Hand-over after the visit to the airframe catalogue company

They sell kits to small workshops that build crop sprayers. They want a bare six-rotor spraying drone frame whose arms fold, complete with tank, legs, cover and power wiring. The builder adds motors, speed controllers, battery, pump and flight controller. They expect to sell 200 a year.

What it must do:
- Carry 16 litres. Liquid and battery together load the tank with 220 N. Take-off mass is up to 36 kg.
- Take 30 inch (762 mm) propellers with at least 50 mm between tips, and 120 N peak thrust from each motor.
- Run on 44.4 V. Each motor draws 16 A in hover, at 55 N, and 52 A at peak; pump and electronics add 3.5 A.
- Fold by hand, without tools, to a plan of 1,100 x 1,000 mm for a pickup bed, propeller blades aside. People will lean on a folded arm: allow 90 N at the motor.
- Weigh no more than 7.5 kg as delivered.
- Keep 80 mm clear above the ground under everything but the legs.
- Survive landing fully loaded at 0.5 m/s.
- Let a builder change one crashed arm without disturbing the others.

What it must fit:
- Motors with M4 screws on circles from 25 to 45 mm
- Speed controllers up to 80 x 35 x 19 mm, one near each motor
- Two six-cell packs, each 190 x 76 x 65 mm
- A pump with four M4 holes at 86 x 30 mm, and suction hose of 8 mm bore

It lives in pesticide mist and dust, and is hosed down every evening.

Money: they need a works cost of about 900 euros, and will put no more than 15,000 euros into tools. They buy in lots of 50.

The designer's answer:

The arms settle most of this frame, so I start there. Six motors on a circle stand as far from each other as from the centre. A 762 mm propeller and a 50 mm gap need 812 mm, and I take 825, which leaves 63 mm between tips. Six motors at 120 N give 720 N against a weight of 353 N at 36 kg.

**Six arms that must fold past each other**

Folding the arms down looks simplest. To keep a 50 mm tall motor inside the 1,100 mm plan, the hinge could stand at most 484 mm out. The box ends would then hang 394 mm below arms that are only 410 mm above the floor, and any blade that swings down would drag in the dirt. I fold sideways, which keeps the propellers level.

Each arm turns 120 degrees and lies along one side of the hexagon. The hinge stands 459 mm out. A shorter inner arm would mean a longer outer one, and that would run into its neighbour: as it is, the cut corner of a folded motor box passes the next arm's drawn-back lock sleeve by about 2.5 mm. An error of 0.1 mm at the fold's stop would use that up, so the corner needs a deeper cut. Folded, the arms fill about 980 x 900 mm.

The arm is a bought carbon tube, 40 mm outside and 38 inside. At the outer end of the root clamp, 138 mm from the centre, thrust bends it with 120 N x 687 mm = 82 N m. On a section modulus of 1,165 mm³ that is 71 MPa, against 600 MPa for the tube, and the motor rises 6 mm. A 30 x 28 tube would rise 15 mm and leave less room for leads at the hinge. Aluminium of the same size would add about half a kilogram over six arms.

**Closing the fold without play**

At the hinge the moment is 120 x 366 = 44 N m. An over-centre latch pulls at one spot, and any wear there lets the arm rock. I use a threaded sleeve instead. Its lip bears on a shoulder of the inner hinge half, and a 45 x 2 mm stub thread pulls the outer half home, face to face. Five turns free it, and it slides back 27 mm in all. The sleeve's thinnest ring, 48.4 over 45.6 mm, sees about 19 MPa from this, besides its tightening.

The hinge halves are 6061-T6, turned and then milled, with plugs bonded and riveted into the tubes. Where the tube ends, the fork's plug (37.8 over 35.4 mm) carries 48 N m at 39 MPa. A 5 mm hardened pin, 14.5 mm beside the arm's axis, is pressed into the tongue and turns in the fork. The sleeve covers it in flight. The price is that the lugs take away much of the tongue's thread on the hinge side.

The leads pass 19.5 mm from the pin, so a fold draws out 19.5 x 2.09 = 41 mm of them. I lay 50 mm of slack in waves in the inner tube, and a corrugated conduit guards the leads across the joint.

**The centre**

A single plate would take the arm's moment as bending. Two plates 45 mm apart take it as a push and a pull: 120 N x 714 mm / 45 mm = 1.9 kN in each. Carbon sheet would be lighter, but the cost target decides for 1.5 mm 6061-T6, laser cut and anodised.

Each tube slides into a one-piece slit clamp between the plates. The clamp is sawn from a special extrusion, then turned and milled. Two M3 bolts pinch it, and a keeper screw at the lightly loaded inner end sets the hinge upright. I considered bonding the tubes in, but a crashed arm would then cost the whole centre.

The motor box is milled from 6061 with 2 mm walls. A folded sheet box would need a separate clamp for the tube. Four slots take the motor circles. The speed controller goes in from below, with about 91 mm behind its plug, 39 mm between the screw bosses and 21 mm between screw heads, against 80 x 35 x 19. The top is open at the slots, so the cover has a drain, and a rubber bung keeps water out of the arm.

**Sixteen litres with a battery on top**

The tank hangs under the centre, so that emptying it hardly shifts the balance. HDPE stands up to the chemicals. Blow moulding would make a lighter tank, but its tool would eat most of the 15,000 euros. I choose rotational moulding with a 3 mm wall. Thirteen brass inserts are moulded in for brackets, pump and battery tray, and the floor slopes 5 degrees to the sump.

The well in the tank's top is 168 x 208 mm, and two packs side by side need 152 x 190. Even on a tray across the tank's top they have 86 mm under the lower plate, for 65 mm of pack.

Four clamped brackets carry the tank on the skids' cross bars. A quarter of 220 N at each puts 55 N x 113 mm = 6.2 N m on an 18 x 1.5 mm tube, or 21 MPa. The skids are bent and the straight bars welded in while both are in the soft T4 state; then they are aged together to T6. The legs end in slit sockets under the lower plate, with posts above them, so both plates share the load. There are no dampers, to save mass and money.

The canopy is vacuum formed from 2 mm ABS, which needs only a cheap tool. Foam seals close its arches round the arms.

**Power**

Hover at 55 N a motor takes 6 x 16 + 3.5 = 100 A, hover at the full 36 kg about 110 A, and full thrust 316 A. The battery plug is rated at 180 A, with 400 A peaks. It feeds a lacquered FR4 board with six outlets for the arms, each rated at 30 A with 60 A peaks, and two small fused ones, not drawn here, for the pump and the flight controller. A pair of 12 AWG leads and a signal lead run through each arm. The main rail has no fuse, since a blown one means a crash; the builder's pack and speed controllers must protect it, if the buyer agrees.

**Building and mending**

Each arm is a finished unit before it meets the frame. The tubes are bonded first and left to cure, then the halves are pinned, the sleeve goes on from the inner end, and the inner rivets keep it there. The lower plate takes board, clamps and posts, then the upper plate and skids. The arms slide in, and the tank goes in from the front. To change an arm, take off the canopy, undo three screws, pull two plugs and draw the arm out.

**Against the hand-over note**

- 16 litres: to be tested. I estimate 16.1, which is a thin margin: the tank must grow before its mould is made.
- 220 N on the tank: the bars are easy at 21 MPa, or 43 at full thrust, of some 240 for 6061-T6; the clamps' grip and the inserts' hold in the wall are to be tested.
- Tip gap: met, 63 mm.
- 120 N thrust: to be tested. Tube and plug are well inside their strength; the bond and the grip of root clamp and motor collar are not proven. The sleeve's tightening must be worked out, for its cut thread and against shaking loose.
- Current: to be tested. It is within the connectors' ratings, but the heating of board and leads is not proven, nor the board's copper sized.
- Folding without tools, and plan: met, about 980 x 900 of 1,100 x 1,000 mm, but for the gap at the sleeves.
- 90 N on a folded arm: to be tested. The stop lies close to the pin, and I estimate 106 MPa on it. Pin and lugs are still to be calculated for a push from above.
- Mass: to be tested. I estimate 5.8 kg, perhaps 6.6 with all leads, plugs and board.
- Ground clearance: met, 100 mm under the outlet against 80.
- Landing at 0.5 m/s: to be tested. I estimate that the skids stand 0.65; undamped legs are a weak spot, and one skid touching first has yet to be reckoned.
- Changing one arm: met.
- Motors, speed controllers, packs, pump and hose: met, with pump inserts at 86 x 30 mm and an 8 mm barb. A tall one-piece battery is given up.
- Mist and hosing: to be tested. Motor boxes let water in, so the buyer must be asked for waterproof speed controllers.
- Cost: not costed, and nor are the tools; quotes must settle both. Sheet aluminium plates, stock tube, the rotationally moulded tank and the formed canopy serve it.

design.py (build123d, millimetres) builds the pieces and their assembly, and ends with product, the parts list, where each made piece names the folder of its shop programs. Its other words: bodies: what moves as one, the first standing still; joins: how the copies of a body hold; joints: a tree, each at 0 in the pose drawn; after: joints that move first; holds_by: the pair that keeps a setting, or hand, or load; stops: copies that meet at the end of a range; cables: drawn only; order: each copy with the way it comes from, and how far; show: about six seconds of the product at work; comes_out: pulls right out; carries: the load of its use; yearly: how many are made in a year; spec: the ratings, loads, sizes and flows of such a product; lead: screwed in along its way; tools: tool points with their payload. Part 1 of 3:

FILE: design.py
import functools
import math

from build123d import *


# Layout
ARM_Z = 410  # arm axes above the floor
ARM_ANGLES = range(0, 360, 60)
MOTOR_R = 825
HINGE_R = 459  # where an arm parts, under its sleeve
FOLD = 120
LEAD_IN = 0.5

# Metric holes: clearance, pitch
CLEAR = {2.5: 2.9, 3: 3.4, 4: 4.5, 6: 6.4}
PITCH = {2.5: 0.45, 3: 0.5, 4: 0.7, 6: 1}

# Arm tubes, of carbon fibre: a rotor's peak thrust stresses them to 71 MPa at the root, and lifts the motor by 6
TUBE_D, TUBE_BORE = 40, 38
RIVET_RADII = (389, 500)
RIVET_D, RIVET_HOLE = 3.2, 3.3
PINCH_SLIT_W = 0.8  # the tips of a clamp's ears meet before its slit's edges dent the tube, and the screws then draw the band tight

# Centre plates
PLATE_T = 1.5
PLATE_GAP = 45
UPPER_REACH, UPPER_LOBE_HALF, UPPER_CORNER, UPPER_CORNER_R, OPENING_R = 139, 36, (120, 137), 16, 70
ARM_WINDOW, BAY_WINDOW, WINDOW_R, WINDOW_CORNER_R = (28, 28), (26, 36), 111, 8
POST_D, POST_BORE, POST_TAB_W = 24, 22, 5  # a post over each leg socket shares the leg's moment between the plates
TAB_H, TAB_PLAY = 1.2, 0.15  # tabs locate posts and root clamps in the lower plate
DRAIN_D, DRAIN_X, DRAIN_Y = 3, 45, 165
PUMP_LEAD_AT, GROMMET_HOLE, GROMMET_BORE, GROMMET_D, GROMMET_LIP, GROMMET_SKIN = (102, -59), 16, 12, 21, 2, 0.8

# Equipment deck, sunk in the upper plate's opening, with 38 of room over it
DECK_T, DECK_LIFT, DECK_MARGIN, STANDOFF_D = 2, 25, 5.5, 6
CONTROLLER_PATTERN = 45  # square of M3 holes for a flight controller

# Root clamps, x from the inner end outward: a slit barrel between two flanges
ROOT_R, ROOT_L, ROOT_LIP = 82, 56, 1
ROOT_BORE, ROOT_LIP_D, ROOT_D = 40.1, 38, 43
ROOT_INNER_FLANGE, ROOT_OUTER_FLANGE = 12, 9
ROOT_HALF, ROOT_RAIL_Y, ROOT_PAD_HALF, ROOT_VALLEY = 22, 13.5, 4, (11, 18.8)
ROOT_SCREW_Y, ROOT_THREAD, ROOT_DRILL = 17.5, 7.6, 8.7
ROOT_EAR_Y, ROOT_EAR_TOP, ROOT_EAR_BOTTOM, ROOT_PINCH_Y, DRIVER_HOLE = 29, 5, -6.5, 25.3, 6.5
KEEPER_X, KEEPER_HOLE = 8.5, 3.1  # a screw's tip clocks and keeps the tube, at the end where it carries no moment

# Fold hinge, x from the parting face outward
PLUG_D, PLUG_BORE = 37.8, 35.4
FORK_END, FORK_SHOULDER, FORK_RING_END, FORK_HEAD, FORK_BORE_END = -77, -32, -26, -19, -6.5
FORK_D, FORK_RING_D = 43.3, 42.5
SEAL_X, SEAL_GROOVE_W, SEAL_GROOVE_D, SEAL_CORD = -29, 2.1, 40, 1.5
PIN_Y, PIN_D, PIN_L, PIN_PRESS, PIN_PLAY, PIN_SPOT_D = 14.5, 5, 22, 0.01, 0.05, 6  # the m6 pin is 0.002 to 0.022 tight in the tongue and free in the lugs; in flight the sleeve shuts it in
PIN_FLOOR, PUNCH_HOLE = -11.5, 3  # a floor in the lower lug keeps the pin from dropping out; a punch drives it out through the floor
LUG_Y, LUG_R, FORK_GAP = 10.5, 5.5, 12
TONGUE_T, TONGUE_R, TONGUE_HEEL_R, TONGUE_STEP_X, TONGUE_STEP_Y, TONGUE_STEP_R = 10.8, 5.5, 2.5, 10.7, 8, 2.1
TONGUE_ROOT_D, SLEEVE_ROOT_D = 43.1, 45.3
TONGUE_PILOT_D, TONGUE_SHOULDER, TONGUE_BORE_END, TONGUE_END = 42.8, 13, 12, 52
WAY_Y, WAY_D, WAY_MOUTH_R = -5, 22, 1.5
WASHER_D, WASHER_T = 8.5, 0.5
LOCK_D, LOCK_PITCH, LOCK_START = 45, 2, 2.5  # a stub trapezoidal thread 45 x 2: five turns
LOCK_FLANK, LOCK_GROOVE_TIP, LOCK_PLAY = 15, 0.8, 0.02
FORK_ROOT, STOP_SLOPE = -9, FOLD - 90  # the gap's root has a sloping land, on which the folded tongue's flat lies

# Lock sleeve
SLEEVE_D, SLEEVE_L, SLEEVE_LIP = 50, 50, 5
SLEEVE_NOSE_D, SLEEVE_EDGE = 45, 1.2
SLEEVE_LIP_D, SLEEVE_BORE, SLEEVE_RELIEF_D, SLEEVE_RELIEF_W = 40.4, 43.4, 45.6, 4
SLEEVE_SEAT_D, SLEEVE_SEAT_END, SLEEVE_SEAT_RAMP = 42.68, -27.5, 1.5  # squeezes the greased O-ring by a tenth, in the last turn only
FLUTE_COUNT, FLUTE_R, FLUTE_DEEP = 20, 5, 0.8
SLEEVE_TRAVEL = 27
SLEEVE_START = FORK_SHOULDER - SLEEVE_LIP
SLEEVE_END = SLEEVE_START + SLEEVE_L

# Motor box, x from the motor axis outward
BOX_TOP, BOX_BOTTOM, BOX_WALL, BOX_ROOF = 16, -15, 2, 2
BOX_TIP, BOX_TIP_HALF, BOX_CORNER_X, BOX_HALF, BOX_HIP_X, BOX_NECK_X, BOX_NECK_HALF, CHEEK_END = 53, 16, 41, 31, -27, -50, 22.5, -66
POCKET_END, POCKET_R = BOX_NECK_X + BOX_WALL, 4.5
COLLAR_D, COLLAR_END, COLLAR_FRONT, COLLAR_BLEND = 43, -113, -52, 3
CHEEK_STEP_Y, CHEEK_STEP_Z, CHEEK_STEP_END, CHEEK_STEP_R = 21, 6, -56, 6
COLLAR_BORE, COLLAR_FLOOR, BOX_WAY_D = 40.1, -55, 22
BUNG_T, BUNG_SQUEEZE, BUNG_SIGNAL_Z = 4, 0.3, 7.6
EAR_L, EAR_HALF, EAR_Z, EAR_BLEND, EAR_CORNER_R, EAR_NOTCH_R, NOTCH_Z = 20, 7, -31, 3.2, 4, 2.2, -31.5
PINCH_XS, PINCH_Z = (-108, -98), -26
SLIT_SAW_D, SLIT_END, SLIT_TOP = 63, -86, -17
LOCATOR_X, LOCATOR_D, LOCATOR_L = -80, 2, 6
SHAFT_HOLE_D = 14
MOTOR_CIRCLES, MOTOR_SLOT_W = (25, 45), 4.4  # M4 motor screws on bolt circles of 25 to 45
LEAD_SLOT_R, LEAD_SLOT_W, LEAD_SLOT_HALF = 42, 6, 15
COVER_T, COVER_END = 1.2, -50
COVER_SCREWS = [(x, side * y) for x, y in ((41, 24), (-33, 23.5)) for side in (1, -1)]
COVER_BOSS_R, COVER_THREAD, COVER_DRAIN_D = 4, 6, 2.5
COVER_Z = BOX_BOTTOM - COVER_T
STUB_X, STUB_AF, STUB_HEX_H, STUB_NOSE_D, STUB_H = 28, 17, 11, 16, 14
STUB_TAP = 6  # M6 through: its own screw from above, a nozzle stem from below

# Canopy, z from its rim
CANOPY_HALF_X, CANOPY_HALF_Y, CANOPY_SIDE_Y, CANOPY_END_X, CANOPY_CORNER_R = 146, 184, 114, 68, 26
CANOPY_WALL, CANOPY_ROOF, CANOPY_GAP = 1, 1.15, 0.5  # as drawn from 2 mm sheet; the rim hangs over the lower plate's edge, and sheds spray past it
CANOPY_DRAFT, CANOPY_EDGE_R = 3, 10
CANOPY_EAVES, CANOPY_FALL = 62, 0.02
CANOPY_CROWN = [(0, 14), (25, 13.5), (48, 14), (62, 17), (77, 24), (91, 16), (110, 10), (135, 6), (160, 3)]  # x, rise above the eaves
ARCH_R = 22.5
ARCH_SEAL_T, ARCH_SEAL_PROUD, ARCH_SEAL_SQUEEZE, ARCH_SEAL_BORE = 5, 1, 1, 39.4
CANOPY_SCREW_X, CANOPY_SCREW_Z = 28, 5
SEAL_WASHER_T, SEAL_WASHER_SQUEEZE = 1, 0.1
BLOCK_L, BLOCK_W, BLOCK_H, BLOCK_SCREW_X = 68, 8, 8, 16

# Skids: u along the floor, v up the legs' plane
SKID_D, SKID_WALL, SKID_BEND_R = 18, 1.5, 50
SKID_HALF_TRACK, SKID_CORNER_U, SKID_TOP_V = 285, 240, 400
SPLAY, RAKE = 25.5, 16
BAR_V = 217
LEG_BOLT_DOWN, LEG_BOLT_HOLE = 13, 4.1
SOCKET_X, SOCKET_Z, SOCKET_WALL, SOCKET_L, SOCKET_BORE = 100, 346, 13.5, 26, 18.1
SLIT_W, SOCKET_SLIT_OUT, SOCKET_SLIT_PAST = 1.5, 5, 2  # the slit frees a cheek, which the cross bolt draws onto the leg
SOCKET_SCREW_XS, SOCKET_SCREW_Y, SOCKET_THREAD = (104, 116), 7, 8

# Tank brackets, z from the cross bar's axis
BRACKET_Y, BRACKET_W = 65, 14
RING_R, RING_SPLIT, RING_EAR, RING_EAR_T, RING_SCREW_Z, RING_BLEND = 12, 0.5, 18, 6, 14.5, 3.2
SHELF_T, SHELF_SCREW_X, SHELF_END_X = 5, 155, 146

# Tank
TANK_WALL = 3
TANK_TOP, TANK_FLOOR, FLOOR_RISE = 300, 132, 5
TANK_FRONT, TANK_BACK = -120, 150
TANK_TAIL, TAIL_SLOPE = 210, 25  # 16 litres, centred under the arms
TANK_WIDE, TANK_WIDE_Z, TANK_TOP_HALF, TANK_VEE = 184, 187, 122, 27
TANK_EDGE_R, TANK_LONG_EDGE_R, TANK_RIM_R = 10, 14, 6
NOSE_TIP, NOSE_TIP_HALF, NOSE_ROOT_HALF, NOSE_R, NOSE_BREAK, CHIN = -248, 46, 112, 62, -165, 35
FLANK_STEP_IN, FLANK_STEP_Y = 20, -92
PAD_Y, PAD_TOP, PAD_INSERT_X, PAD_INSERT_ZS = -195, 202, 43, (163, 193)
WELL_HALF, WELL_FRONT, WELL_BACK, WELL_DEEP, NOTCH_HALF = 84, -100, 108, 13, 32
LAND_X, LAND_Y, LAND_W, LAND_L, LAND_H, LAND_SLOPE = 40, 5, 26, 150, 3, 50
TRAY_INSERT_X, TRAY_INSERT_YS = 102, (-75, 75)
MOUND_Y, MOUND_D, MOUND_TOP_D, MOUND_H = 135, 44, 24, 4
CHANNEL_HALF, CHANNEL_TOP, CHANNEL_SLOPE = 23, 165, 16
FILLER_Y, FILLER_Z, FILLER_TILT = -180, 322, 10
NECK_D, NECK_MOUTH, NECK_PITCH, NECK_START = 70, 60, 4, -10
SUMP_Y, SUMP_Z, SUMP_D, SUMP_MOUTH, SUMP_PITCH, SUMP_START = -40, 122, 36, 24, 3, 2.5
RIDGE_H, RIDGE_W, RIDGE_FLANK, RIDGE_TURNS, RIDGE_PLAY, RIDGE_GROOVE_W = 1.4, 0.9, 20, 2, 0.3, 1  # the trapezoidal threads on neck and sump, moulded in split rings
INSERT_D, INSERT_L, INSERT_THREAD, INSERT_WAIST_D, INSERT_WAIST = 8, 10, 8, 6, (4, 6.5)

# Filler cap, z from the neck's face
CAP_D, CAP_H, CAP_ROOF, CAP_WALL, CAP_DRAFT = 102, 21, 3, 3, 1
SCALLOP_COUNT, SCALLOP_R, SCALLOP_DEEP = 12, 19, 2
CAP_GASKET_T, CAP_GASKET_SQUEEZE, CAP_GASKET_D, CAP_GASKET_BORE = 3, 0.9, 71.4, 58
CAP_BARREL_D, CAP_BARREL_H, CAP_RELIEF_D, CAP_RELIEF_W = 77, 12.5, 73.6, 3
VENT_D, VENT_T, VENT_HOLE = 8, 0.8, 5  # a duckbill valve lets air in as the pump draws
CAP_CEILING = CAP_GASKET_T - CAP_GASKET_SQUEEZE
CAP_RIM = CAP_CEILING + CAP_ROOF - CAP_H

# Sump cover, z from the sump's face
SUMP_COVER_D, SUMP_COVER_TOP, SUMP_COVER_BOTTOM, SUMP_COVER_R = 46, 9, -22, 5
SUMP_SEAL_D, SUMP_CORD, SUMP_SEAT_D, SUMP_SEAT = 28, 2, 33.7, -1.5  # the cover stops on the sump's face, with its O-ring squeezed a quarter
STRAINER_D, STRAINER_SEAT_D, STRAINER_T, STRAINER_HOLE, STRAINER_STEP = 28.5, 28.4, 3, 2, 3.2  # the O-ring is stretched over its rim
CHAMBER_D, CHAMBER_FLOOR, SUMP_RELIEF_D, SUMP_RELIEF_W = 22, -18.5, 39.6, 3
GRIP_ANGLES, GRIP_R, GRIP_DEEP, GRIP_TOP = (135, 165, 195, -15, 15, 45), 5, 2.5, -4  # finger flutes on both flanks, behind the smooth front
PORT_D, PORT_PITCH, PORT_Z, PORT_FACE, PORT_STEP, PORT_RING_T, PORT_SQUEEZE = 12, 1.5, -12, 20, -2, 1.5, 0.3  # M12 x 1.5

# Power board and leads
VOLTS, PEAK_AMPS = 44.4, 52  # twelve cells; one motor's current at 120 N, from 16 A at 55 N
BOARD_D, BOARD_T, BOARD_LIFT, BOARD_SCREW_R = 116, 2, 6, 51
BOARD_SCREW_ANGLES = (30, 150, 210, 330)
SPACER_AF, SPACER_STUD, SPACER_THREAD = 5.5, 6, 4.5
OUTLET_R = 44
XT60_L, XT60_W, XT60_PITCH, XT60_NOSE, XT60_PLUG_H = 15.5, 8.1, 7.2, 7.5, 18  # Amass XT60
XT60_BACK, XT60_BASE, XT60_LIFT, XT60_PIN_D, XT60_HOLE = 1.85, 7.65, 0.1, 2.5, 2.7  # the lying socket XT60PW, from its pins
FLANGE_L, FLANGE_W, FLANGE_T, FLANGE_SCREW_Y, FLANGE_MOUTH, FLANGE_CAP = 33, 11, 4, 13.5, 3, 9  # the panel socket
SIGNAL_L, SIGNAL_W, SIGNAL_T, SIGNAL_PITCH, SIGNAL_SKIN = 14, 7.8, 2.6, 2.54, 0.7  # servo plug, 3 poles
SIGNAL_PLUG_AT, SIGNAL_SOCKET_AT = (54, 0, 16), (-16, 24, 11)  # from the centre, and from the motor's axis
FEED_X, FEED_YS, FEED_HOLE = 8, (36, 42.5), 4.8  # a pole's two leads stand in one plated slot
INLET_Y, INLET_L, INLET_W, INLET_SCREW_X, INLET_FLANGE_T, INLET_UP, INLET_DOWN = 152, 34, 17, 22, 3, 11, 13  # QS10 panel plug
LEAD_D, FEED_D, SIGNAL_D = 4, 6, 3  # 12 AWG and 8 AWG silicone wire; a screened pair
GUARD_D, GUARD_REACH = 12.7, 70  # corrugated nylon conduit, to each side of the fold
SLACK_RADII, SLACK_Z = range(116, 341, 44), 14.5  # the leads lie in waves in the inner tube: 50 of slack, of which a fold takes 41

BASE = (Align.CENTER, Align.CENTER, Align.MIN)
HUNG = (Align.CENTER, Align.CENTER, Align.MAX)


def sin(angle):
    return math.sin(math.radians(angle))


def cos(angle):
    return math.cos(math.radians(angle))


def tan(angle):
    return math.tan(math.radians(angle))


def polar(radius, angle, aside=0):
    return radius * cos(angle) - aside * sin(angle), radius * sin(angle) + aside * cos(angle)


def both_sides(half):
    """Corners (x, y, radius) and their mirror images across x = 0."""
    return half + [(-x, y, r) for x, y, r in reversed(half)]


def both_flanks(half):
    """Corners (x, y, radius) and their mirror images across y = 0."""
    return half + [(x, -y, r) for x, y, r in reversed(half)]


def rounded_outline(corners, inset=0):
    """A face through corners (x, y, radius), drawn in by inset."""
    turn = sum(a[0] * b[1] - b[0] * a[1] for a, b in zip(corners, corners[1:] + corners[:1]))
    face = Face(Wire.make_polygon([(x, y) for x, y, _ in (corners if turn > 0 else corners[::-1])]))
    for x, y, radius in corners:
        if radius:
            face = face.fillet_2d(radius, [face.vertices().sort_by_distance((x, y, 0))[0]])
    return Face(face.outer_wire().offset_2d(-inset, kind=Kind.INTERSECTION)) if inset else face


def creases(part):
    """The edges at which two faces meet at an angle."""
    owners = {}
    for face in part.faces():
        for edge in face.edges():
            owners.setdefault(edge, []).append(face)
    return ShapeList(e for e, f in owners.items() if len(f) == 2 and f[0].normal_at(e @ 0.5).get_angle(f[1].normal_at(e @ 0.5)) > 3)


def thread_turns(plane, pitch, tip, tip_r, base_r, centre, turns, flank=0):
    """A thread's ridge or groove about a plane's normal, turn by turn; it crosses the plane's x axis at the height centre."""
    base_r += math.copysign(0.3, base_r - tip_r)
    half = tip / 2 + abs(base_r - tip_r) * tan(flank)
    with BuildPart(mode=Mode.PRIVATE) as turn:
        with BuildLine() as path:
            Helix(pitch, pitch, tip_r)
        with BuildSketch(Plane.XZ):
            Polygon((tip_r, -tip / 2), (tip_r, tip / 2), (base_r, half), (base_r, -half), align=None)
        sweep(path=path.line, is_frenet=True)
    return [plane.offset(centre + k * pitch).location * Rot(0, 0, 360 * (k % 1)) * turn.part for k in turns]


def blind_hole(d, depth):
    """A hole from z = 0 down to depth, with the drill's point below it."""
    with BuildPart(mode=Mode.PRIVATE) as hole:
        with BuildSketch(Plane.XZ):
            Polygon((0, 0), (0, -depth - d / 2 * tan(20)), (d / 2, -depth), (d / 2, 0), align=None)
        revolve(axis=Axis.Z)
    return hole.part


def tapped_hole(d, thread, drilled=None):
    """A blind tapped hole from z = 0 down, as a rule drilled three pitches past its thread."""
    with BuildPart(mode=Mode.PRIVATE) as hole:
        add(blind_hole(d - PITCH[d], drilled or thread + 3 * PITCH[d]))
        Cylinder(d / 2, thread, align=HUNG)
    return hole.part


# Places that follow from the sizes
LOWER_TOP = ARM_Z - PLATE_GAP / 2
LOWER_Z = LOWER_TOP - PLATE_T
UPPER_Z = ARM_Z + PLATE_GAP / 2
UPPER_TOP = UPPER_Z + PLATE_T
BOARD_Z = LOWER_TOP + BOARD_LIFT
BOARD_TOP = BOARD_Z + BOARD_T
DECK_Z = BOARD_TOP + DECK_LIFT
TUBE_ROOT_R = ROOT_R + ROOT_LIP
INNER_TUBE_L = HINGE_R + FORK_SHOULDER - TUBE_ROOT_R
OUTER_TUBE_R = HINGE_R + TONGUE_SHOULDER
OUTER_TUBE_L = MOTOR_R + COLLAR_FLOOR - OUTER_TUBE_R
OUTER_TUBE_RIVET, OUTER_TUBE_LOCATOR = RIVET_RADII[1] - OUTER_TUBE_R, MOTOR_R + LOCATOR_X - OUTER_TUBE_R
FORK_RIVET, TONGUE_RIVET = (r - HINGE_R for r in RIVET_RADII)
ROOT_FLANGES = [(ROOT_INNER_FLANGE / 2, ROOT_INNER_FLANGE), (ROOT_L - ROOT_OUTER_FLANGE / 2, ROOT_OUTER_FLANGE)]  # middle, length
ROOT_HOLES = [(x, side * ROOT_SCREW_Y) for x, _ in ROOT_FLANGES for side in (1, -1)]
ROOT_SCREWS = [polar(ROOT_R + x, a, y) for a in ARM_ANGLES for x, y in ROOT_HOLES]
ROOT_PINCHES = [polar(ROOT_R + x, a, ROOT_PINCH_Y) for a in ARM_ANGLES for x, _ in ROOT_FLANGES]
KEEPERS = [polar(ROOT_R + KEEPER_X, a) for a in ARM_ANGLES]
BOARD_SCREWS = [polar(BOARD_SCREW_R, a) for a in BOARD_SCREW_ANGLES]
OUTLET_PINS = [polar(OUTLET_R, a, side * XT60_PITCH / 2) for a in ARM_ANGLES for side in (1, -1)]
INLET_SCREWS = [(side * INLET_SCREW_X, INLET_Y) for side in (1, -1)]
BLOCK_FACE = CANOPY_HALF_Y - CANOPY_WALL - PLATE_T * tan(CANOPY_DRAFT)
BLOCK_SCREWS = [(side * BLOCK_SCREW_X, end * (BLOCK_FACE - BLOCK_W / 2)) for end in (1, -1) for side in (1, -1)]
SKID_PLANE = Plane((SKID_HALF_TRACK, 0, SKID_D / 2), x_dir=(0, 1, 0), z_dir=(cos(SPLAY), 0, sin(SPLAY)))  # the right skid
SKID_TOP_U = SKID_CORNER_U - SKID_TOP_V * tan(RAKE)
BAR_HALF = SKID_CORNER_U - BAR_V * tan(RAKE)
BAR_AT = SKID_PLANE.from_local_coords((0, BAR_V, 0))
LEG_BOLT_U, LEG_BOLT_V = SKID_TOP_U + LEG_BOLT_DOWN * sin(RAKE), SKID_TOP_V - LEG_BOLT_DOWN * cos(RAKE)
LEG_TOP = SKID_PLANE.from_local_coords((SKID_TOP_U, SKID_TOP_V, 0))
LEG_WAY = (SKID_PLANE.from_local_coords((SKID_CORNER_U, 0, 0)) - LEG_TOP).normalized()  # down the right rear leg
SOCKET_LEAN = LEG_WAY.Y / -LEG_WAY.Z
SOCKET_Y = LEG_TOP.Y - (LOWER_Z - LEG_TOP.Z) * SOCKET_LEAN  # middle of a socket's top face
SOCKET_SCREW_YS = [side * SOCKET_SCREW_Y + SOCKET_THREAD / 2 * SOCKET_LEAN for side in (1, -1)]
SOCKET_SCREWS = [(side * x, end * (SOCKET_Y + y)) for side in (1, -1) for end in (1, -1) for x in SOCKET_SCREW_XS for y in SOCKET_SCREW_YS]
LEG_POSTS = [(side * sum(SOCKET_SCREW_XS) / 2, end * (SOCKET_Y + sum(SOCKET_SCREW_YS) / 2)) for side in (1, -1) for end in (1, -1)]
FILLER = Plane((0, FILLER_Y, FILLER_Z), x_dir=(1, 0, 0), z_dir=(0, -sin(FILLER_TILT), cos(FILLER_TILT)))
SHELF = Plane((SHELF_SCREW_X, 0, TANK_WIDE_Z - (TANK_WIDE - SHELF_SCREW_X) * tan(TANK_VEE)), x_dir=(0, 1, 0), z_dir=(sin(TANK_VEE), 0, -cos(TANK_VEE)))  # on the tank's belly
BRACKET_PLACES = [Rot(0, 0, turn) * Pos(0, y, 0) for turn in (0, 180) for y in (BRACKET_Y, -BRACKET_Y)]
INSERT_PLACES = [place * SHELF.location for place in BRACKET_PLACES]
INSERT_PLACES += [Location((side * PAD_INSERT_X, PAD_Y, z), (90, 0, 0)) for z in PAD_INSERT_ZS for side in (1, -1)]  # for the pump
# Five for the buyer's battery tray, whose straps run between the lands in the well. The bay takes two six-cell packs of 190 x 76 x 65
INSERT_PLACES += [Pos(0, MOUND_Y, TANK_TOP - WELL_DEEP + MOUND_H)] + [Pos(side * TRAY_INSERT_X, y, TANK_TOP) for y in TRAY_INSERT_YS for side in (1, -1)]


# ---- Centre body

def canopy_plan(inset=0):
    half = [(CANOPY_END_X, -CANOPY_HALF_Y), (CANOPY_HALF_X, -CANOPY_SIDE_Y), (CANOPY_HALF_X, CANOPY_SIDE_Y), (CANOPY_END_X, CANOPY_HALF_Y)]
    return rounded_outline(both_sides([(x, y, CANOPY_CORNER_R) for x, y in half]), inset)


@functools.cache
def canopy_form(inside=False):
    inset, drop = (CANOPY_WALL, CANOPY_ROOF) if inside else (0, 0)
    crown = [(-x, z) for x, z in CANOPY_CROWN[:0:-1]] + CANOPY_CROWN
    with BuildPart(mode=Mode.PRIVATE) as roof:
        for y in range(-200, 201, 50):
            rise = 1 - abs(y / CANOPY_HALF_Y) ** 2.6
            with BuildSketch(Plane.XZ.offset(-y)):
                with BuildLine():
                    top = Spline([(x, CANOPY_EAVES - drop - CANOPY_FALL * y + z * rise) for x, z in crown])
                    Polyline(top @ 1, ((top @ 1).X, -10), ((top @ 0).X, -10), top @ 0)
                make_face()
        loft()
    with BuildPart(mode=Mode.PRIVATE) as form:
        with BuildSketch():
            add(canopy_plan(inset))
        extrude(amount=100, taper=CANOPY_DRAFT)
        add(roof.part, mode=Mode.INTERSECT)
        fillet(creases(form.part).filter_by(lambda e: e.center().Z > 10), CANOPY_EDGE_R - inset)
    return form.part


def canopy_screw_places():
    """On the outside of the front and rear walls, pointing out."""
    y = CANOPY_HALF_Y - CANOPY_SCREW_Z * tan(CANOPY_DRAFT)
    return [Rot(0, 0, turn) * Location((side * CANOPY_SCREW_X, y, CANOPY_SCREW_Z), (CANOPY_DRAFT - 90, 0, 0)) for turn in (0, 180) for side in (1, -1)]


def make_canopy():
    with BuildPart() as canopy:
        add(canopy_form())
        add(canopy_form(inside=True), mode=Mode.SUBTRACT)
        with BuildSketch(*[Plane.YZ.rotated((0, 0, angle)).offset(110) for angle in ARM_ANGLES]):  # an arch for each arm
            SlotCenterToCenter(2 * (ARM_Z - LOWER_Z), 2 * ARCH_R, rotation=90)
        extrude(amount=110, mode=Mode.SUBTRACT)
        with Locations(*canopy_screw_places()):
            Hole(CLEAR[2.5] / 2, 4)
    return canopy.part


def arch_seal_place(angle):
    """Where an arm passes the canopy's wall, in the wall's plane and facing in."""
    facing = angle if angle % 180 == 0 else math.degrees(math.atan2(math.copysign(CANOPY_HALF_X - CANOPY_END_X, sin(angle)), math.copysign(CANOPY_HALF_Y - CANOPY_SIDE_Y, cos(angle))))
    wall = CANOPY_HALF_X * abs(cos(facing)) + CANOPY_SIDE_Y * abs(sin(facing)) - (ARM_Z - LOWER_Z) * tan(CANOPY_DRAFT) + ARCH_SEAL_PROUD - ARCH_SEAL_T / 2
    return Pos(*polar(wall / cos(angle - facing), angle), ARM_Z) * Rot(0, 0, facing - 90) * Rot(90 + CANOPY_DRAFT, 0, 0) * Pos(0, 0, -ARCH_SEAL_T / 2)


def make_arch_seal():  # closed-cell foam, stretched over the tube, which fills an arch of the canopy
    half = ARCH_R + ARCH_SEAL_SQUEEZE
    with BuildPart() as seal:
        with BuildSketch():
            Circle(half)
            Rectangle(2 * half, PLATE_GAP / 2 + ARCH_SEAL_SQUEEZE, align=(Align.CENTER, Align.MAX))
            Circle(ARCH_SEAL_BORE / 2, mode=Mode.SUBTRACT)
        extrude(amount=ARCH_SEAL_T)
    return seal.part


BLOCK_SECTION = [(-BLOCK_W, 0), (0, 0), (-BLOCK_H * tan(CANOPY_DRAFT), BLOCK_H), (-BLOCK_W, BLOCK_H)]


def make_canopy_block():
    with BuildPart() as block:
        with BuildSketch(Plane.YZ):
            Polygon(*BLOCK_SECTION, align=None)
        extrude(amount=BLOCK_L / 2, both=True)
        with Locations(*[(side * BLOCK_SCREW_X, -BLOCK_W / 2) for side in (1, -1)]):
            Hole(3 / 2)
        with Locations(*[Pos(0, -BLOCK_FACE, -PLATE_T) * place for place in canopy_screw_places()[:2]]):
            Hole(2.5 / 2)
    return block.part


DRAINS = [(side * DRAIN_X, end * DRAIN_Y) for side in (1, -1) for end in (1, -1)]


def inlet_cutout():
    return Pos(0, INLET_Y) * rounded_outline(both_sides([(INLET_L / 2 + 0.3, side * (INLET_W / 2 + 0.3), 3.3) for side in (-1, 1)]))


def make_lower_plate():
    with BuildPart() as plate:
        with BuildSketch():
            add(canopy_plan(CANOPY_WALL + CANOPY_GAP))
            add(inlet_cutout(), mode=Mode.SUBTRACT)
            for x, length in ROOT_FLANGES:
                with PolarLocations(ROOT_R + x, len(ARM_ANGLES)):
                    Rectangle(length + 2 * TAB_PLAY, 2 * (ROOT_PAD_HALF + TAB_PLAY), mode=Mode.SUBTRACT)
            with Locations(*[(x, y + side * (POST_D + POST_BORE - 2 * TAB_PLAY) / 4) for x, y in LEG_POSTS for side in (1, -1)]):
                Rectangle(POST_TAB_W + 2 * TAB_PLAY, (POST_D - POST_BORE) / 2 + 5 * TAB_PLAY, mode=Mode.SUBTRACT)
        extrude(amount=PLATE_T)
        with Locations(*ROOT_SCREWS):
            Hole(CLEAR[4] / 2)
        with Locations(*BOARD_SCREWS, *INLET_SCREWS, *BLOCK_SCREWS, *SOCKET_SCREWS):
            Hole(CLEAR[3] / 2)
        with Locations(*DRAINS):
            Hole(DRAIN_D / 2)
        with Locations(PUMP_LEAD_AT):
            Hole(GROMMET_HOLE / 2)
    return plate.part


def upper_plate_plan():
    x, y = UPPER_CORNER
    return rounded_outline(both_sides([(x, -y, UPPER_CORNER_R), (UPPER_REACH, -UPPER_LOBE_HALF, 12), (UPPER_REACH, UPPER_LOBE_HALF, 12), (x, y, UPPER_CORNER_R)]))


def upper_plate_opening():
    return rounded_outline([(*polar(OPENING_R / cos(30), a + 30), 12) for a in ARM_ANGLES])


def make_upper_plate():
    with BuildPart() as plate:
        with BuildSketch():
            add(upper_plate_plan())
            add(upper_plate_opening(), mode=Mode.SUBTRACT)
            for window, start in ((ARM_WINDOW, 0), (BAY_WINDOW, 30)):
                with PolarLocations(WINDOW_R, len(ARM_ANGLES), start_angle=start):
                    RectangleRounded(*window, WINDOW_CORNER_R, mode=Mode.SUBTRACT)
        extrude(amount=PLATE_T)
        with Locations(*ROOT_SCREWS):
            Hole(CLEAR[4] / 2)
        with Locations(*KEEPERS, *SOCKET_SCREWS):
            Hole(CLEAR[3] / 2)
        with Locations(*ROOT_PINCHES):
            Hole(DRIVER_HOLE / 2)
    return plate.part


CONTROLLER_HOLES = [polar(CONTROLLER_PATTERN / 2, a, CONTROLLER_PATTERN / 2) for a in range(0, 360, 90)]


def make_equipment_deck():
    x, y = BOARD_SCREWS[0]
    with BuildPart() as deck:
        with BuildSketch():
            RectangleRounded(2 * (x + DECK_MARGIN), 2 * (y + DECK_MARGIN), DECK_MARGIN)
        extrude(amount=DECK_T)
        with Locations(*BOARD_SCREWS, *CONTROLLER_HOLES):
            Hole(CLEAR[3] / 2)
    return deck.part


def make_power_board():
    with BuildPart() as board:
        Cylinder(BOARD_D / 2, BOARD_T, align=BASE)
        with Locations(*BOARD_SCREWS):
            Hole(3.2 / 2)
        with Locations(*OUTLET_PINS):
            Hole(XT60_HOLE / 2)
        with BuildSketch():
            with Locations(*[(side * FEED_X, sum(FEED_YS) / 2) for side in (1, -1)]):
                SlotCenterToCenter(FEED_YS[1] - FEED_YS[0], FEED_HOLE, rotation=90)
        extrude(amount=BOARD_T, mode=Mode.SUBTRACT)
    return board.part


def make_leg_post():  # stands round a socket's four screws
    with BuildPart() as post:
        with Locations((0, 0, -TAB_H)):
            Cylinder(POST_D / 2, PLATE_GAP + TAB_H, align=BASE)
        Hole(POST_BORE / 2)
        with Locations(*[(side * (POST_D + POST_TAB_W) / 2, 0) for side in (1, -1)]):
            Box(POST_D, POST_D, TAB_H, align=HUNG, mode=Mode.SUBTRACT)
    return post.part


def root_section():
    """The outline (y, z) of a root clamp's extrusion: a rail at each corner, a pad above, a tab below, and the pinch ear."""
    top, (valley_y, valley_z) = PLATE_GAP / 2, ROOT_VALLEY
    corner = [(ROOT_PAD_HALF, top), (valley_y, valley_z), (ROOT_RAIL_Y, valley_z), (ROOT_RAIL_Y, top), (ROOT_HALF, top)]
    side = corner + [(y, -z) for y, z in reversed(corner)] + [(ROOT_PAD_HALF, -top - TAB_H)]
    ear = [(ROOT_HALF, ROOT_EAR_TOP), (ROOT_EAR_Y, ROOT_EAR_TOP), (ROOT_EAR_Y, ROOT_EAR_BOTTOM), (ROOT_HALF, ROOT_EAR_BOTTOM)]
    return corner + ear + side[len(corner):] + [(-y, z) for y, z in reversed(side)]


def root_screw_places():
    return [Location((x, y, side * PLATE_GAP / 2), (90 - side * 90, 0, 0)) for side in (1, -1) for x, y in ROOT_HOLES]


def make_root_clamp():  # eight M4 screws pass the arm's moment on, as 1.9 kN along each plate
    with BuildPart() as clamp:
        for x, length in ROOT_FLANGES:
            with BuildSketch(Plane.YZ.offset(x)):
                Polygon(*root_section()[::-1], align=None)
            extrude(amount=length / 2, both=True)
        with BuildSketch(Plane.YZ):
            Circle(ROOT_D / 2)
        extrude(amount=ROOT_L)
        with BuildSketch():
            Polygon((0, 0), (ROOT_L, 0), (ROOT_L, ROOT_BORE / 2 + LEAD_IN), (ROOT_L - LEAD_IN, ROOT_BORE / 2), (ROOT_LIP, ROOT_BORE / 2), (ROOT_LIP, ROOT_LIP_D / 2), (0, ROOT_LIP_D / 2), align=None)
        revolve(axis=Axis.X, mode=Mode.SUBTRACT)
        Box(ROOT_L, ROOT_EAR_Y, PINCH_SLIT_W, align=(Align.MIN, Align.MIN, Align.CENTER), mode=Mode.SUBTRACT)
        with Locations(*[(x, ROOT_PINCH_Y) for x, _ in ROOT_FLANGES]):
            Cylinder(3 / 2, -ROOT_EAR_BOTTOM, align=HUNG, mode=Mode.SUBTRACT)
            Cylinder(CLEAR[3] / 2, ROOT_EAR_TOP, align=BASE, mode=Mode.SUBTRACT)
        with Locations(*root_screw_places()):
            add(tapped_hole(4, ROOT_THREAD, ROOT_DRILL), mode=Mode.SUBTRACT)
        with Locations((KEEPER_X, 0)):
            Cylinder(3 / 2, PLATE_GAP / 2, align=BASE, mode=Mode.SUBTRACT)
    return clamp.part


# ---- Arms

def make_inner_tube():
    with BuildPart() as tube:
        with BuildSketch(Plane.YZ):
            Circle(TUBE_D / 2)
            Circle(TUBE_BORE / 2, mode=Mode.SUBTRACT)
        extrude(amount=INNER_TUBE_L)
        with Locations((RIVET_RADII[0] - TUBE_ROOT_R, 0)):
            Hole(RIVET_HOLE / 2, TUBE_D)
        with Locations((KEEPER_X - ROOT_LIP, 0)):
            Cylinder(KEEPER_HOLE / 2, TUBE_D, align=BASE, mode=Mode.SUBTRACT)
    return tube.part


def make_outer_tube():
    with BuildPart() as tube:
        with BuildSketch(Plane.YZ):
            Circle(TUBE_D / 2)
            Circle(TUBE_BORE / 2, mode=Mode.SUBTRACT)
        extrude(amount=OUTER_TUBE_L)
        with Locations((OUTER_TUBE_RIVET, 0)):
            Hole(RIVET_HOLE / 2, TUBE_D)
        with Locations(Location((OUTER_TUBE_LOCATOR, 0, 0), (90, 0, 0))):
            Hole(LOCATOR_D / 2, TUBE_D)
    return tube.part


def lug_plan():
    """The fork's lugs seen from above."""
    with BuildSketch(mode=Mode.PRIVATE) as plan:
        with Locations((0, PIN_Y)):
            Circle(LUG_R)
        with Locations((0, LUG_Y)):
            Rectangle(4 * LUG_R, SLEEVE_D, align=(Align.CENTER, Align.MAX), mode=Mode.SUBTRACT)
    return plan.sketch


def tongue_plan():
    """The tongue seen from above."""
    flat = PIN_Y + TONGUE_R
    return rounded_outline([(-TONGUE_R, TONGUE_STEP_Y, TONGUE_HEEL_R), (TONGUE_END, TONGUE_STEP_Y, 0), (TONGUE_END, flat, 0), (-TONGUE_R, flat, TONGUE_R)])


def lug_rooms():
    """What is cut away above and below the tongue, seen from the end (y, z)."""
    far = SLEEVE_D / 2
    return [rounded_outline([(TONGUE_STEP_Y, side * TONGUE_T / 2, TONGUE_STEP_R), (far, side * TONGUE_T / 2, 0), (far, side * far, 0), (TONGUE_STEP_Y, side * far, 0)]) for side in (1, -1)]


def cable_way():
    """The leads' way through a hinge half, from a rounded mouth at x = 0 toward +x."""
    r, mouth = WAY_D / 2, WAY_MOUTH_R
    with BuildPart(mode=Mode.PRIVATE) as way:
        with BuildSketch():
            with BuildLine():
                Polyline((0, r + mouth), (0, 0), (TONGUE_SHOULDER, 0), (TONGUE_SHOULDER, r), (mouth, r))
                RadiusArc((mouth, r), (0, r + mouth), mouth)
            make_face()
        revolve(axis=Axis.X)
    return way.part


def sleeve_groove_centre():
    """The sleeve's thread bears on the outer flank of the tongue's, which draws the parting faces together."""
    tongue_flank = -LOCK_GROOVE_TIP / 2 - (SLEEVE_BORE - TONGUE_ROOT_D) / 2 * tan(LOCK_FLANK)
    return tongue_flank + LOCK_PLAY - LOCK_GROOVE_TIP / 2 - (SLEEVE_ROOT_D - SLEEVE_BORE) / 2 * tan(LOCK_FLANK)


def fold_stop():
    """Where the tongue's flat lies when the arm is folded, facing the pin."""
    return Plane(Vector(0, PIN_Y) - Vector(*polar(TONGUE_R, STOP_SLOPE)), x_dir=polar(1, FOLD), z_dir=polar(1, STOP_SLOPE))


def make_hinge_fork():
    plug, bore, barrel, collar, groove = PLUG_D / 2, PLUG_BORE / 2, FORK_D / 2, FORK_RING_D / 2, SEAL_GROOVE_D / 2
    seal_from, seal_to = SEAL_X - SEAL_GROOVE_W / 2, SEAL_X + SEAL_GROOVE_W / 2
    with BuildPart() as fork:
        with BuildSketch():
            Polygon((FORK_END, bore), (FORK_BORE_END, bore), (FORK_BORE_END, 0), (LUG_R, 0), (LUG_R, barrel), (FORK_HEAD + LEAD_IN, barrel), (FORK_HEAD, barrel - LEAD_IN), (FORK_HEAD, plug),
                    (FORK_RING_END, plug), (FORK_RING_END, collar), (seal_to, collar), (seal_to, groove), (seal_from, groove), (seal_from, collar),
                    (FORK_SHOULDER, collar), (FORK_SHOULDER, plug), (FORK_END + LEAD_IN, plug), (FORK_END, plug - LEAD_IN), align=None)
        revolve(axis=Axis.X)
        with BuildSketch():  # the parting face, which leaves the lugs
            Rectangle(2 * LUG_R, SLEEVE_D, align=(Align.MIN, Align.CENTER))
            add(lug_plan(), mode=Mode.SUBTRACT)
        extrude(amount=SLEEVE_D / 2, both=True, mode=Mode.SUBTRACT)
        with Locations(Location((0, WAY_Y, 0), (0, 180, 0))):
            add(cable_way(), mode=Mode.SUBTRACT)
        with BuildSketch(Plane.YZ.offset(FORK_ROOT)):  # the gap for the tongue
            Rectangle(SLEEVE_D / 2, FORK_GAP, align=(Align.MIN, Align.CENTER))
        extrude(amount=LUG_R - FORK_ROOT, mode=Mode.SUBTRACT)
        with BuildSketch(fold_stop()):  # the land that stops the fold
            Rectangle(SLEEVE_D / 2, FORK_GAP, align=(Align.MIN, Align.CENTER))
        extrude(amount=TONGUE_R, mode=Mode.SUBTRACT)
        for d, bottom in ((PIN_D + PIN_PLAY, PIN_FLOOR), (PUNCH_HOLE, -barrel)):
            with Locations((0, PIN_Y, bottom)):
                Cylinder(d / 2, FORK_D, align=BASE, mode=Mode.SUBTRACT)
        with Locations((0, PIN_Y, PIN_L / 2)):
            Cylinder(PIN_SPOT_D / 2, PIN_L, align=BASE, mode=Mode.SUBTRACT)
        with Locations((FORK_RIVET, 0)):
            Hole(RIVET_HOLE / 2, TUBE_D)
    return fork.part


def make_hinge_tongue():
    plug, bore, pilot, thread = PLUG_D / 2, PLUG_BORE / 2, TONGUE_PILOT_D / 2, LOCK_D / 2
    run_in = thread - pilot
    with BuildPart() as tongue:
        with BuildSketch():
            Polygon((-TONGUE_R, 0), (TONGUE_BORE_END, 0), (TONGUE_BORE_END, bore), (TONGUE_END, bore), (TONGUE_END, plug - LEAD_IN), (TONGUE_END - LEAD_IN, plug), (TONGUE_SHOULDER, plug),
                    (TONGUE_SHOULDER, pilot), (TONGUE_SHOULDER - run_in, thread), (LOCK_START + run_in, thread), (LOCK_START, pilot), (-TONGUE_R, pilot), align=None)
        revolve(axis=Axis.X)
        for groove in thread_turns(Plane.YZ, LOCK_PITCH, LOCK_GROOVE_TIP, TONGUE_ROOT_D / 2, thread, 0, range(7), LOCK_FLANK):
            add(groove, mode=Mode.SUBTRACT)
        with BuildSketch(Plane.YZ):  # the parting face, which leaves the tongue
            Circle(SLEEVE_D / 2)
            with Locations((TONGUE_STEP_Y, 0)):
                Rectangle(SLEEVE_D, TONGUE_T, align=(Align.MIN, Align.CENTER), mode=Mode.SUBTRACT)
        extrude(amount=-TONGUE_R, mode=Mode.SUBTRACT)
        with BuildSketch(Plane.YZ):  # room for the lugs
            add(lug_rooms())
        extrude(amount=TONGUE_STEP_X, mode=Mode.SUBTRACT)
        with BuildSketch():  # round end, and the flat that is the folded stop
            with Locations((TONGUE_SHOULDER, TONGUE_STEP_Y)):
                Rectangle(SLEEVE_D, SLEEVE_D, align=(Align.MAX, Align.MIN))
            add(tongue_plan(), mode=Mode.SUBTRACT)
        extrude(amount=SLEEVE_D / 2, both=True, mode=Mode.SUBTRACT)
        with Locations((0, WAY_Y)):
            add(cable_way(), mode=Mode.SUBTRACT)
        with Locations((0, PIN_Y)):
            Hole((PIN_D - PIN_PRESS) / 2, TONGUE_T)
        with Locations((TONGUE_RIVET, 0)):
            Hole(RIVET_HOLE / 2, TUBE_D)
    return tongue.part


def make_lock_sleeve():
    rim, lip, seat, bore, relief = SLEEVE_D / 2, SLEEVE_LIP_D / 2, SLEEVE_SEAT_D / 2, SLEEVE_BORE / 2, SLEEVE_RELIEF_D / 2
    with BuildPart() as sleeve:
        with BuildSketch():
            Polygon((SLEEVE_START, lip + LEAD_IN), (SLEEVE_START + LEAD_IN, lip), (FORK_SHOULDER, lip), (FORK_SHOULDER, seat), (SLEEVE_SEAT_END, seat), (SLEEVE_SEAT_END + SLEEVE_SEAT_RAMP, bore),
                    (LOCK_START - SLEEVE_RELIEF_W, bore), (LOCK_START - SLEEVE_RELIEF_W, relief), (LOCK_START, relief), (LOCK_START, bore), (SLEEVE_END + bore - relief, bore), (SLEEVE_END, relief),
                    (SLEEVE_END, rim - SLEEVE_EDGE), (SLEEVE_END - SLEEVE_EDGE, rim), (FORK_SHOULDER, rim), (SLEEVE_START, SLEEVE_NOSE_D / 2), align=None)
        revolve(axis=Axis.X)
        for groove in thread_turns(Plane.YZ, LOCK_PITCH, LOCK_GROOVE_TIP, SLEEVE_ROOT_D / 2, bore, sleeve_groove_centre(), range(1, 8), LOCK_FLANK):
            add(groove, mode=Mode.SUBTRACT)
        with BuildSketch(Plane.YZ.offset(SLEEVE_START)):
            with PolarLocations(rim - FLUTE_DEEP + FLUTE_R, FLUTE_COUNT, start_angle=180 / FLUTE_COUNT):
                Circle(FLUTE_R)
        extrude(amount=SLEEVE_L, mode=Mode.SUBTRACT)
    return sleeve.part


def box_plan(end=CHEEK_END):
    return rounded_outline(both_flanks([(BOX_TIP, BOX_TIP_HALF, 2), (BOX_CORNER_X, BOX_HALF, 2), (BOX_HIP_X, BOX_HALF, 5), (BOX_NECK_X, BOX_NECK_HALF, 9 if end < BOX_NECK_X else 2)] + [(end, BOX_NECK_HALF, 0)] * (end < BOX_NECK_X)))


def box_pocket():
    """The room for a speed controller, less the bosses for the cover's screws: 90 long behind its plug, and 21 high between the screws' heads."""
    with BuildSketch(mode=Mode.PRIVATE) as pocket:
        add(rounded_outline(both_flanks([(BOX_TIP, BOX_TIP_HALF, 0), (BOX_CORNER_X, BOX_HALF, 0), (BOX_HIP_X, BOX_HALF, 0), (BOX_NECK_X, BOX_NECK_HALF, 0)]), BOX_WALL))
        with Locations(*COVER_SCREWS):
            Circle(COVER_BOSS_R, mode=Mode.SUBTRACT)
        offset(amount=-POCKET_R, kind=Kind.ARC)
        offset(amount=POCKET_R, kind=Kind.ARC)
    return pocket.sketch


def box_openings():
    """Shaft hole, motor slots and lead slot."""
    with BuildSketch(mode=Mode.PRIVATE) as openings:
        Circle(SHAFT_HOLE_D / 2)
        with PolarLocations(sum(MOTOR_CIRCLES) / 4, 4, start_angle=45):
            SlotCenterToCenter((MOTOR_CIRCLES[1] - MOTOR_CIRCLES[0]) / 2, MOTOR_SLOT_W)
        SlotArc(Edge.make_circle(LEAD_SLOT_R, start_angle=-LEAD_SLOT_HALF, end_angle=LEAD_SLOT_HALF), LEAD_SLOT_W)
    return openings.sketch


def collar_section(ears):
    """The collar seen from its end (y, z), with the pinch ears or with the flat of the box's neck."""
    with BuildSketch(mode=Mode.PRIVATE) as section:
        if ears:
            Rectangle(2 * EAR_HALF, -EAR_Z, align=(Align.CENTER, Align.MAX))
        else:
            with Locations((0, BOX_BOTTOM)):
                Rectangle(2 * BOX_NECK_HALF, BOX_TOP - BOX_BOTTOM, align=(Align.CENTER, Align.MIN))
        Circle(COLLAR_D / 2)
        roots = section.vertices().filter_by(lambda v: abs(math.hypot(v.X, v.Y) - COLLAR_D / 2) < 0.01 and abs(v.Y) > 1)
        fillet(roots, EAR_BLEND if ears else COLLAR_BLEND)
    return section.sketch


def ear_lobes():
    """The pinch ears seen from the side (x, z): a lobe round each screw."""
    with BuildSketch(mode=Mode.PRIVATE) as lobes:
        add(rounded_outline([(COLLAR_END, 0, 0), (COLLAR_END, EAR_Z, EAR_CORNER_R), (COLLAR_END + EAR_L, EAR_Z, EAR_CORNER_R), (COLLAR_END + EAR_L, 0, 0)]))
        with Locations((COLLAR_END + EAR_L / 2, NOTCH_Z)):
            Circle(EAR_NOTCH_R, mode=Mode.SUBTRACT)
    return lobes.sketch

def make_motor_box():
    with BuildPart() as box:
        with BuildSketch(Plane.YZ.offset(COLLAR_END)):
            add(collar_section(ears=True))
        extrude(amount=EAR_L)
        with BuildSketch(Plane.XZ):
            with Locations((COLLAR_END, -COLLAR_D / 2)):
                Rectangle(EAR_L, COLLAR_D, align=(Align.MIN, Align.MAX))
            add(ear_lobes(), mode=Mode.SUBTRACT)
        extrude(amount=BOX_HALF, both=True, mode=Mode.SUBTRACT)
        with BuildSketch(Plane.YZ.offset(COLLAR_END + EAR_L)):
            Circle(COLLAR_D / 2)
        extrude(amount=CHEEK_END - COLLAR_END - EAR_L)
        with BuildSketch(Plane.XY.offset(BOX_BOTTOM)):
            add(box_plan())
        extrude(amount=BOX_TOP - BOX_BOTTOM)
        with BuildSketch(Plane.YZ.offset(CHEEK_END)):
            add(collar_section(ears=False))
        extrude(amount=COLLAR_FRONT - CHEEK_END)
        with BuildSketch(Plane.XY.offset(CHEEK_STEP_Z)):  # a step along each cheek
            with Locations(*[((COLLAR_END + CHEEK_STEP_END) / 2, side * (CHEEK_STEP_Y + CHEEK_STEP_R)) for side in (1, -1)]):
                SlotCenterToCenter(CHEEK_STEP_END - COLLAR_END, 2 * CHEEK_STEP_R)
        extrude(amount=BOX_TOP, mode=Mode.SUBTRACT)
        with BuildSketch(Plane.XY.offset(BOX_BOTTOM)):
            add(box_pocket())
        extrude(amount=BOX_TOP - BOX_ROOF - BOX_BOTTOM, mode=Mode.SUBTRACT)
        with BuildSketch(Plane.XY.offset(BOX_TOP)):
            add(box_openings())
        extrude(amount=-BOX_ROOF, mode=Mode.SUBTRACT)
        with Locations(Location((COLLAR_END, 0, 0), (0, -90, 0))):
            Cylinder(COLLAR_BORE / 2, COLLAR_FLOOR - COLLAR_END, align=HUNG, mode=Mode.SUBTRACT)
            Cylinder(BOX_WAY_D / 2, -COLLAR_END + BOX_HIP_X, align=HUNG, mode=Mode.SUBTRACT)
            Cone(COLLAR_BORE / 2, COLLAR_BORE / 2 + LEAD_IN, LEAD_IN, align=HUNG, mode=Mode.SUBTRACT)
        with BuildSketch(Plane.XZ):  # the slit runs out on its saw's radius
            with Locations(((COLLAR_END + SLIT_END) / 2, SLIT_TOP - SLIT_SAW_D / 2)):
                SlotCenterToCenter(SLIT_END - COLLAR_END, SLIT_SAW_D)
        extrude(amount=PINCH_SLIT_W / 2, both=True, mode=Mode.SUBTRACT)
        with Locations(*[Location((x, 0, PINCH_Z), (-90, 0, 0)) for x in PINCH_XS]):
            Hole(3 / 2, EAR_HALF + 1)
            Cylinder(CLEAR[3] / 2, EAR_HALF + 1, align=BASE, mode=Mode.SUBTRACT)
        with Locations(Location((LOCATOR_X, 0, 0), (90, 0, 0))):
            Hole(LOCATOR_D / 2, BOX_HALF)
        with Locations(*[Location((COLLAR_FLOOR, side * FLANGE_SCREW_Y, 0), (0, -90, 0)) for side in (1, -1)]):  # for the socket's flange
            Cylinder(2.5 / 2, POCKET_END - COLLAR_FLOOR, align=HUNG, mode=Mode.SUBTRACT)
        with Locations(*[Location((x, y, BOX_BOTTOM), (180, 0, 0)) for x, y in COVER_SCREWS]):
            add(tapped_hole(3, COVER_THREAD), mode=Mode.SUBTRACT)
    return box.part


def make_socket_bung():  # backed by the socket's flange, it seals round the speed controller's plug and the signal lead
    with BuildPart() as bung:
        with BuildSketch():
            Circle(BOX_WAY_D / 2 + BUNG_SQUEEZE)
            add(xt60_outline(BUNG_SQUEEZE), mode=Mode.SUBTRACT)
            with Locations((-BUNG_SIGNAL_Z, 0)):
                Circle(SIGNAL_D / 2, mode=Mode.SUBTRACT)
        extrude(amount=BUNG_T)
    return bung.part


def make_box_cover():
    with BuildPart() as cover:
        with BuildSketch():
            add(box_plan(COVER_END))
        extrude(amount=COVER_T)
        with Locations(*COVER_SCREWS):
            Hole(CLEAR[3] / 2)
        with Locations((STUB_X, 0)):
            Hole(CLEAR[STUB_TAP] / 2)
        Hole(COVER_DRAIN_D / 2)  # lets out what the motor's slots let in
    return cover.part


def make_nozzle_stub():  # its top on z = 0
    with BuildPart() as stub:
        Cylinder(STUB_NOSE_D / 2, STUB_H, align=HUNG)
        chamfer(stub.edges().group_by(Axis.Z)[0], LEAD_IN)
        with BuildSketch():
            RegularPolygon(STUB_AF / 2, 6, major_radius=False)
        extrude(amount=-STUB_HEX_H)
        Hole(STUB_TAP / 2)
    return stub.part


# ---- Landing gear

def make_skid():  # flat in its own plane
    corners = [(-SKID_TOP_U, SKID_TOP_V), (-SKID_CORNER_U, 0), (SKID_CORNER_U, 0), (SKID_TOP_U, SKID_TOP_V)]
    with BuildPart() as skid:
        with BuildLine() as path:
            FilletPolyline(*corners, radius=SKID_BEND_R)
        with BuildSketch(Plane(corners[0], z_dir=(-sin(RAKE), -cos(RAKE), 0))):
            Circle(SKID_D / 2)
            Circle(SKID_D / 2 - SKID_WALL, mode=Mode.SUBTRACT)
        sweep(path=path.line)
        with Locations((LEG_BOLT_U, LEG_BOLT_V), (-LEG_BOLT_U, LEG_BOLT_V)):
            Hole(LEG_BOLT_HOLE / 2, SKID_D)
    return skid.part


BAR_CUT = BAR_HALF - 3  # sawn length from the middle, which leaves the coped ends a land
BAR_VENT_D = 3


def make_cross_bar():
    with BuildPart() as bar:
        with BuildSketch(Plane.YZ):
            Circle(SKID_D / 2)
            Circle(SKID_D / 2 - SKID_WALL, mode=Mode.SUBTRACT)
        extrude(amount=BAR_CUT, both=True)
        with Locations(*[Plane((side * BAR_HALF, 0, 0), z_dir=(-side * sin(RAKE), cos(RAKE), 0)) for side in (1, -1)]):  # coped to the legs
            Hole(SKID_D / 2, 2 * SKID_D)
        with Locations(Location((0, -SKID_D / 2, 0), (90, 0, 0))):
            Hole(BAR_VENT_D / 2, SKID_D / 4)
    return bar.part


def socket_section():
    """A leg socket seen from the front (x, z), with z = 0 under the lower plate."""
    outer = [LEG_TOP.X + SOCKET_WALL / cos(SPLAY) + (LEG_TOP.Z - z) * tan(SPLAY) for z in (LOWER_Z, SOCKET_Z + 2)]
    drop = SOCKET_Z - LOWER_Z
    return [(SOCKET_X, 0), (SOCKET_X, drop), (outer[1], drop), (outer[1], drop + 2), (outer[0], 0)]


def socket_places(hand):
    """In a socket's own frame: the floor of its bore, and its cross bolt's seat. hand 1 rakes toward +y."""
    shift = Vector(0, SOCKET_Y, LOWER_Z)
    floor, seat = LEG_TOP - shift, SKID_PLANE.from_local_coords((LEG_BOLT_U, LEG_BOLT_V, SOCKET_WALL)) - shift
    return Plane((floor.X, hand * floor.Y, floor.Z), z_dir=(LEG_WAY.X, hand * LEG_WAY.Y, LEG_WAY.Z)), Plane((seat.X, hand * seat.Y, seat.Z), z_dir=SKID_PLANE.z_dir)


def socket_slit_end():
    """In a socket's own frame: the inner face of its slit, on the line where this ends; y runs up the leg."""
    end = SKID_PLANE.from_local_coords((SOCKET_Y, SKID_TOP_V + SOCKET_SLIT_PAST, SOCKET_SLIT_OUT)) - Vector(0, SOCKET_Y, LOWER_Z)
    return Plane(end, x_dir=SKID_PLANE.x_dir, z_dir=SKID_PLANE.z_dir)


def make_leg_socket_a():  # right rear and left front
    floor, seat = socket_places(1)
    drop = SOCKET_Z - LOWER_Z
    with BuildPart() as socket:
        with BuildSketch(Plane.XZ):
            Polygon(*socket_section(), align=None)
        extrude(amount=2 * SOCKET_L, both=True)
        with BuildSketch(Plane.YZ):
            Polygon((SOCKET_L / 2, 0), (-SOCKET_L / 2, 0), (-SOCKET_L / 2 - drop * SOCKET_LEAN, drop), (SOCKET_L / 2 - drop * SOCKET_LEAN, drop), align=None)
        extrude(amount=SKID_HALF_TRACK, mode=Mode.INTERSECT)
        with Locations(floor):
            Cylinder(SOCKET_BORE / 2, -2 * drop, align=BASE, mode=Mode.SUBTRACT)
        with Locations(socket_slit_end()):
            Box(4 * SOCKET_L, 2 * SOCKET_L, SLIT_W, align=(Align.CENTER, Align.MAX, Align.MIN), mode=Mode.SUBTRACT)
        with Locations(seat):
            Cylinder(CLEAR[4] / 2, SOCKET_WALL, align=HUNG, mode=Mode.SUBTRACT)
            Cylinder(4 / 2, 4 * SOCKET_WALL, align=HUNG, mode=Mode.SUBTRACT)
        with Locations(*[(x, y) for x in SOCKET_SCREW_XS for y in SOCKET_SCREW_YS]):
            add(tapped_hole(3, SOCKET_THREAD), mode=Mode.SUBTRACT)
    return socket.part


def make_leg_socket_b():  # right front and left rear
    with BuildPart() as socket:
        add(make_leg_socket_a())
        mirror(about=Plane.XZ, mode=Mode.REPLACE)
    return socket.part


def shelf_point(x, below):
    """A point (x, z) from the cross bar's axis, so far below the tank's belly at x."""
    z = TANK_WIDE_Z - (TANK_WIDE - x) * tan(TANK_VEE)
    return x + below * sin(TANK_VEE) - BAR_AT.X, z - below * cos(TANK_VEE) - BAR_AT.Z


def ring_profile(shelf):
    """Half of a clamp ring (x, z) with its ears: the outer cap, or the inner half with the shelf for the tank."""
    side = -1 if shelf else 1
    near, far = side * RING_SPLIT, side * (RING_SPLIT + RING_EAR_T)
    with BuildSketch(mode=Mode.PRIVATE) as profile:
        if shelf:
            (x0, z0), (x1, z1) = shelf_point(SHELF_END_X, 0), shelf_point(SHELF_END_X, SHELF_T)
            add(rounded_outline([(near, RING_EAR, 0), (far, RING_EAR, 1), (far, z0 + (far - x0) * tan(TANK_VEE), RING_BLEND), (x0, z0, 1), (x1, z1, 1), (near, z1 + (near - x1) * tan(TANK_VEE), 0)]))
        else:
            add(rounded_outline([(near, RING_EAR, 0), (far, RING_EAR, 1), (far, -RING_EAR, 1), (near, -RING_EAR, 0)]))
        Circle(RING_R)
        fillet(profile.vertices().filter_by(lambda v: abs(v.X - far) < 0.01 and abs(math.hypot(v.X, v.Y) - RING_R) < 0.01), RING_BLEND)
        with Locations((near, 0)):
            Rectangle(2 * RING_R, 4 * RING_EAR, align=(Align.MIN if shelf else Align.MAX, Align.CENTER), mode=Mode.SUBTRACT)
        Circle(SKID_D / 2, mode=Mode.SUBTRACT)
    return profile.sketch


def ring_screw_places():
    return [Location((RING_SPLIT + RING_EAR_T, 0, side * RING_SCREW_Z), (0, 90, 0)) for side in (1, -1)]


def shelf_screw_place():
    return Pos(-BAR_AT) * SHELF.location * Pos(0, 0, SHELF_T)


def make_tank_bracket():
    with BuildPart() as bracket:
        with BuildSketch(Plane.XZ):
            add(ring_profile(shelf=True))
        extrude(amount=BRACKET_W / 2, both=True)
        with Locations(*ring_screw_places()):
            Hole(3 / 2, 3 * RING_EAR_T)
        with Locations(shelf_screw_place()):
            Hole(CLEAR[4] / 2, 2 * SHELF_T)
    return bracket.part


def make_bracket_cap():
    with BuildPart() as cap:
        with BuildSketch(Plane.XZ):
            add(ring_profile(shelf=False))
        extrude(amount=BRACKET_W / 2, both=True)
        with Locations(*ring_screw_places()):
            Hole(CLEAR[3] / 2, 2 * RING_EAR_T)
    return cap.part
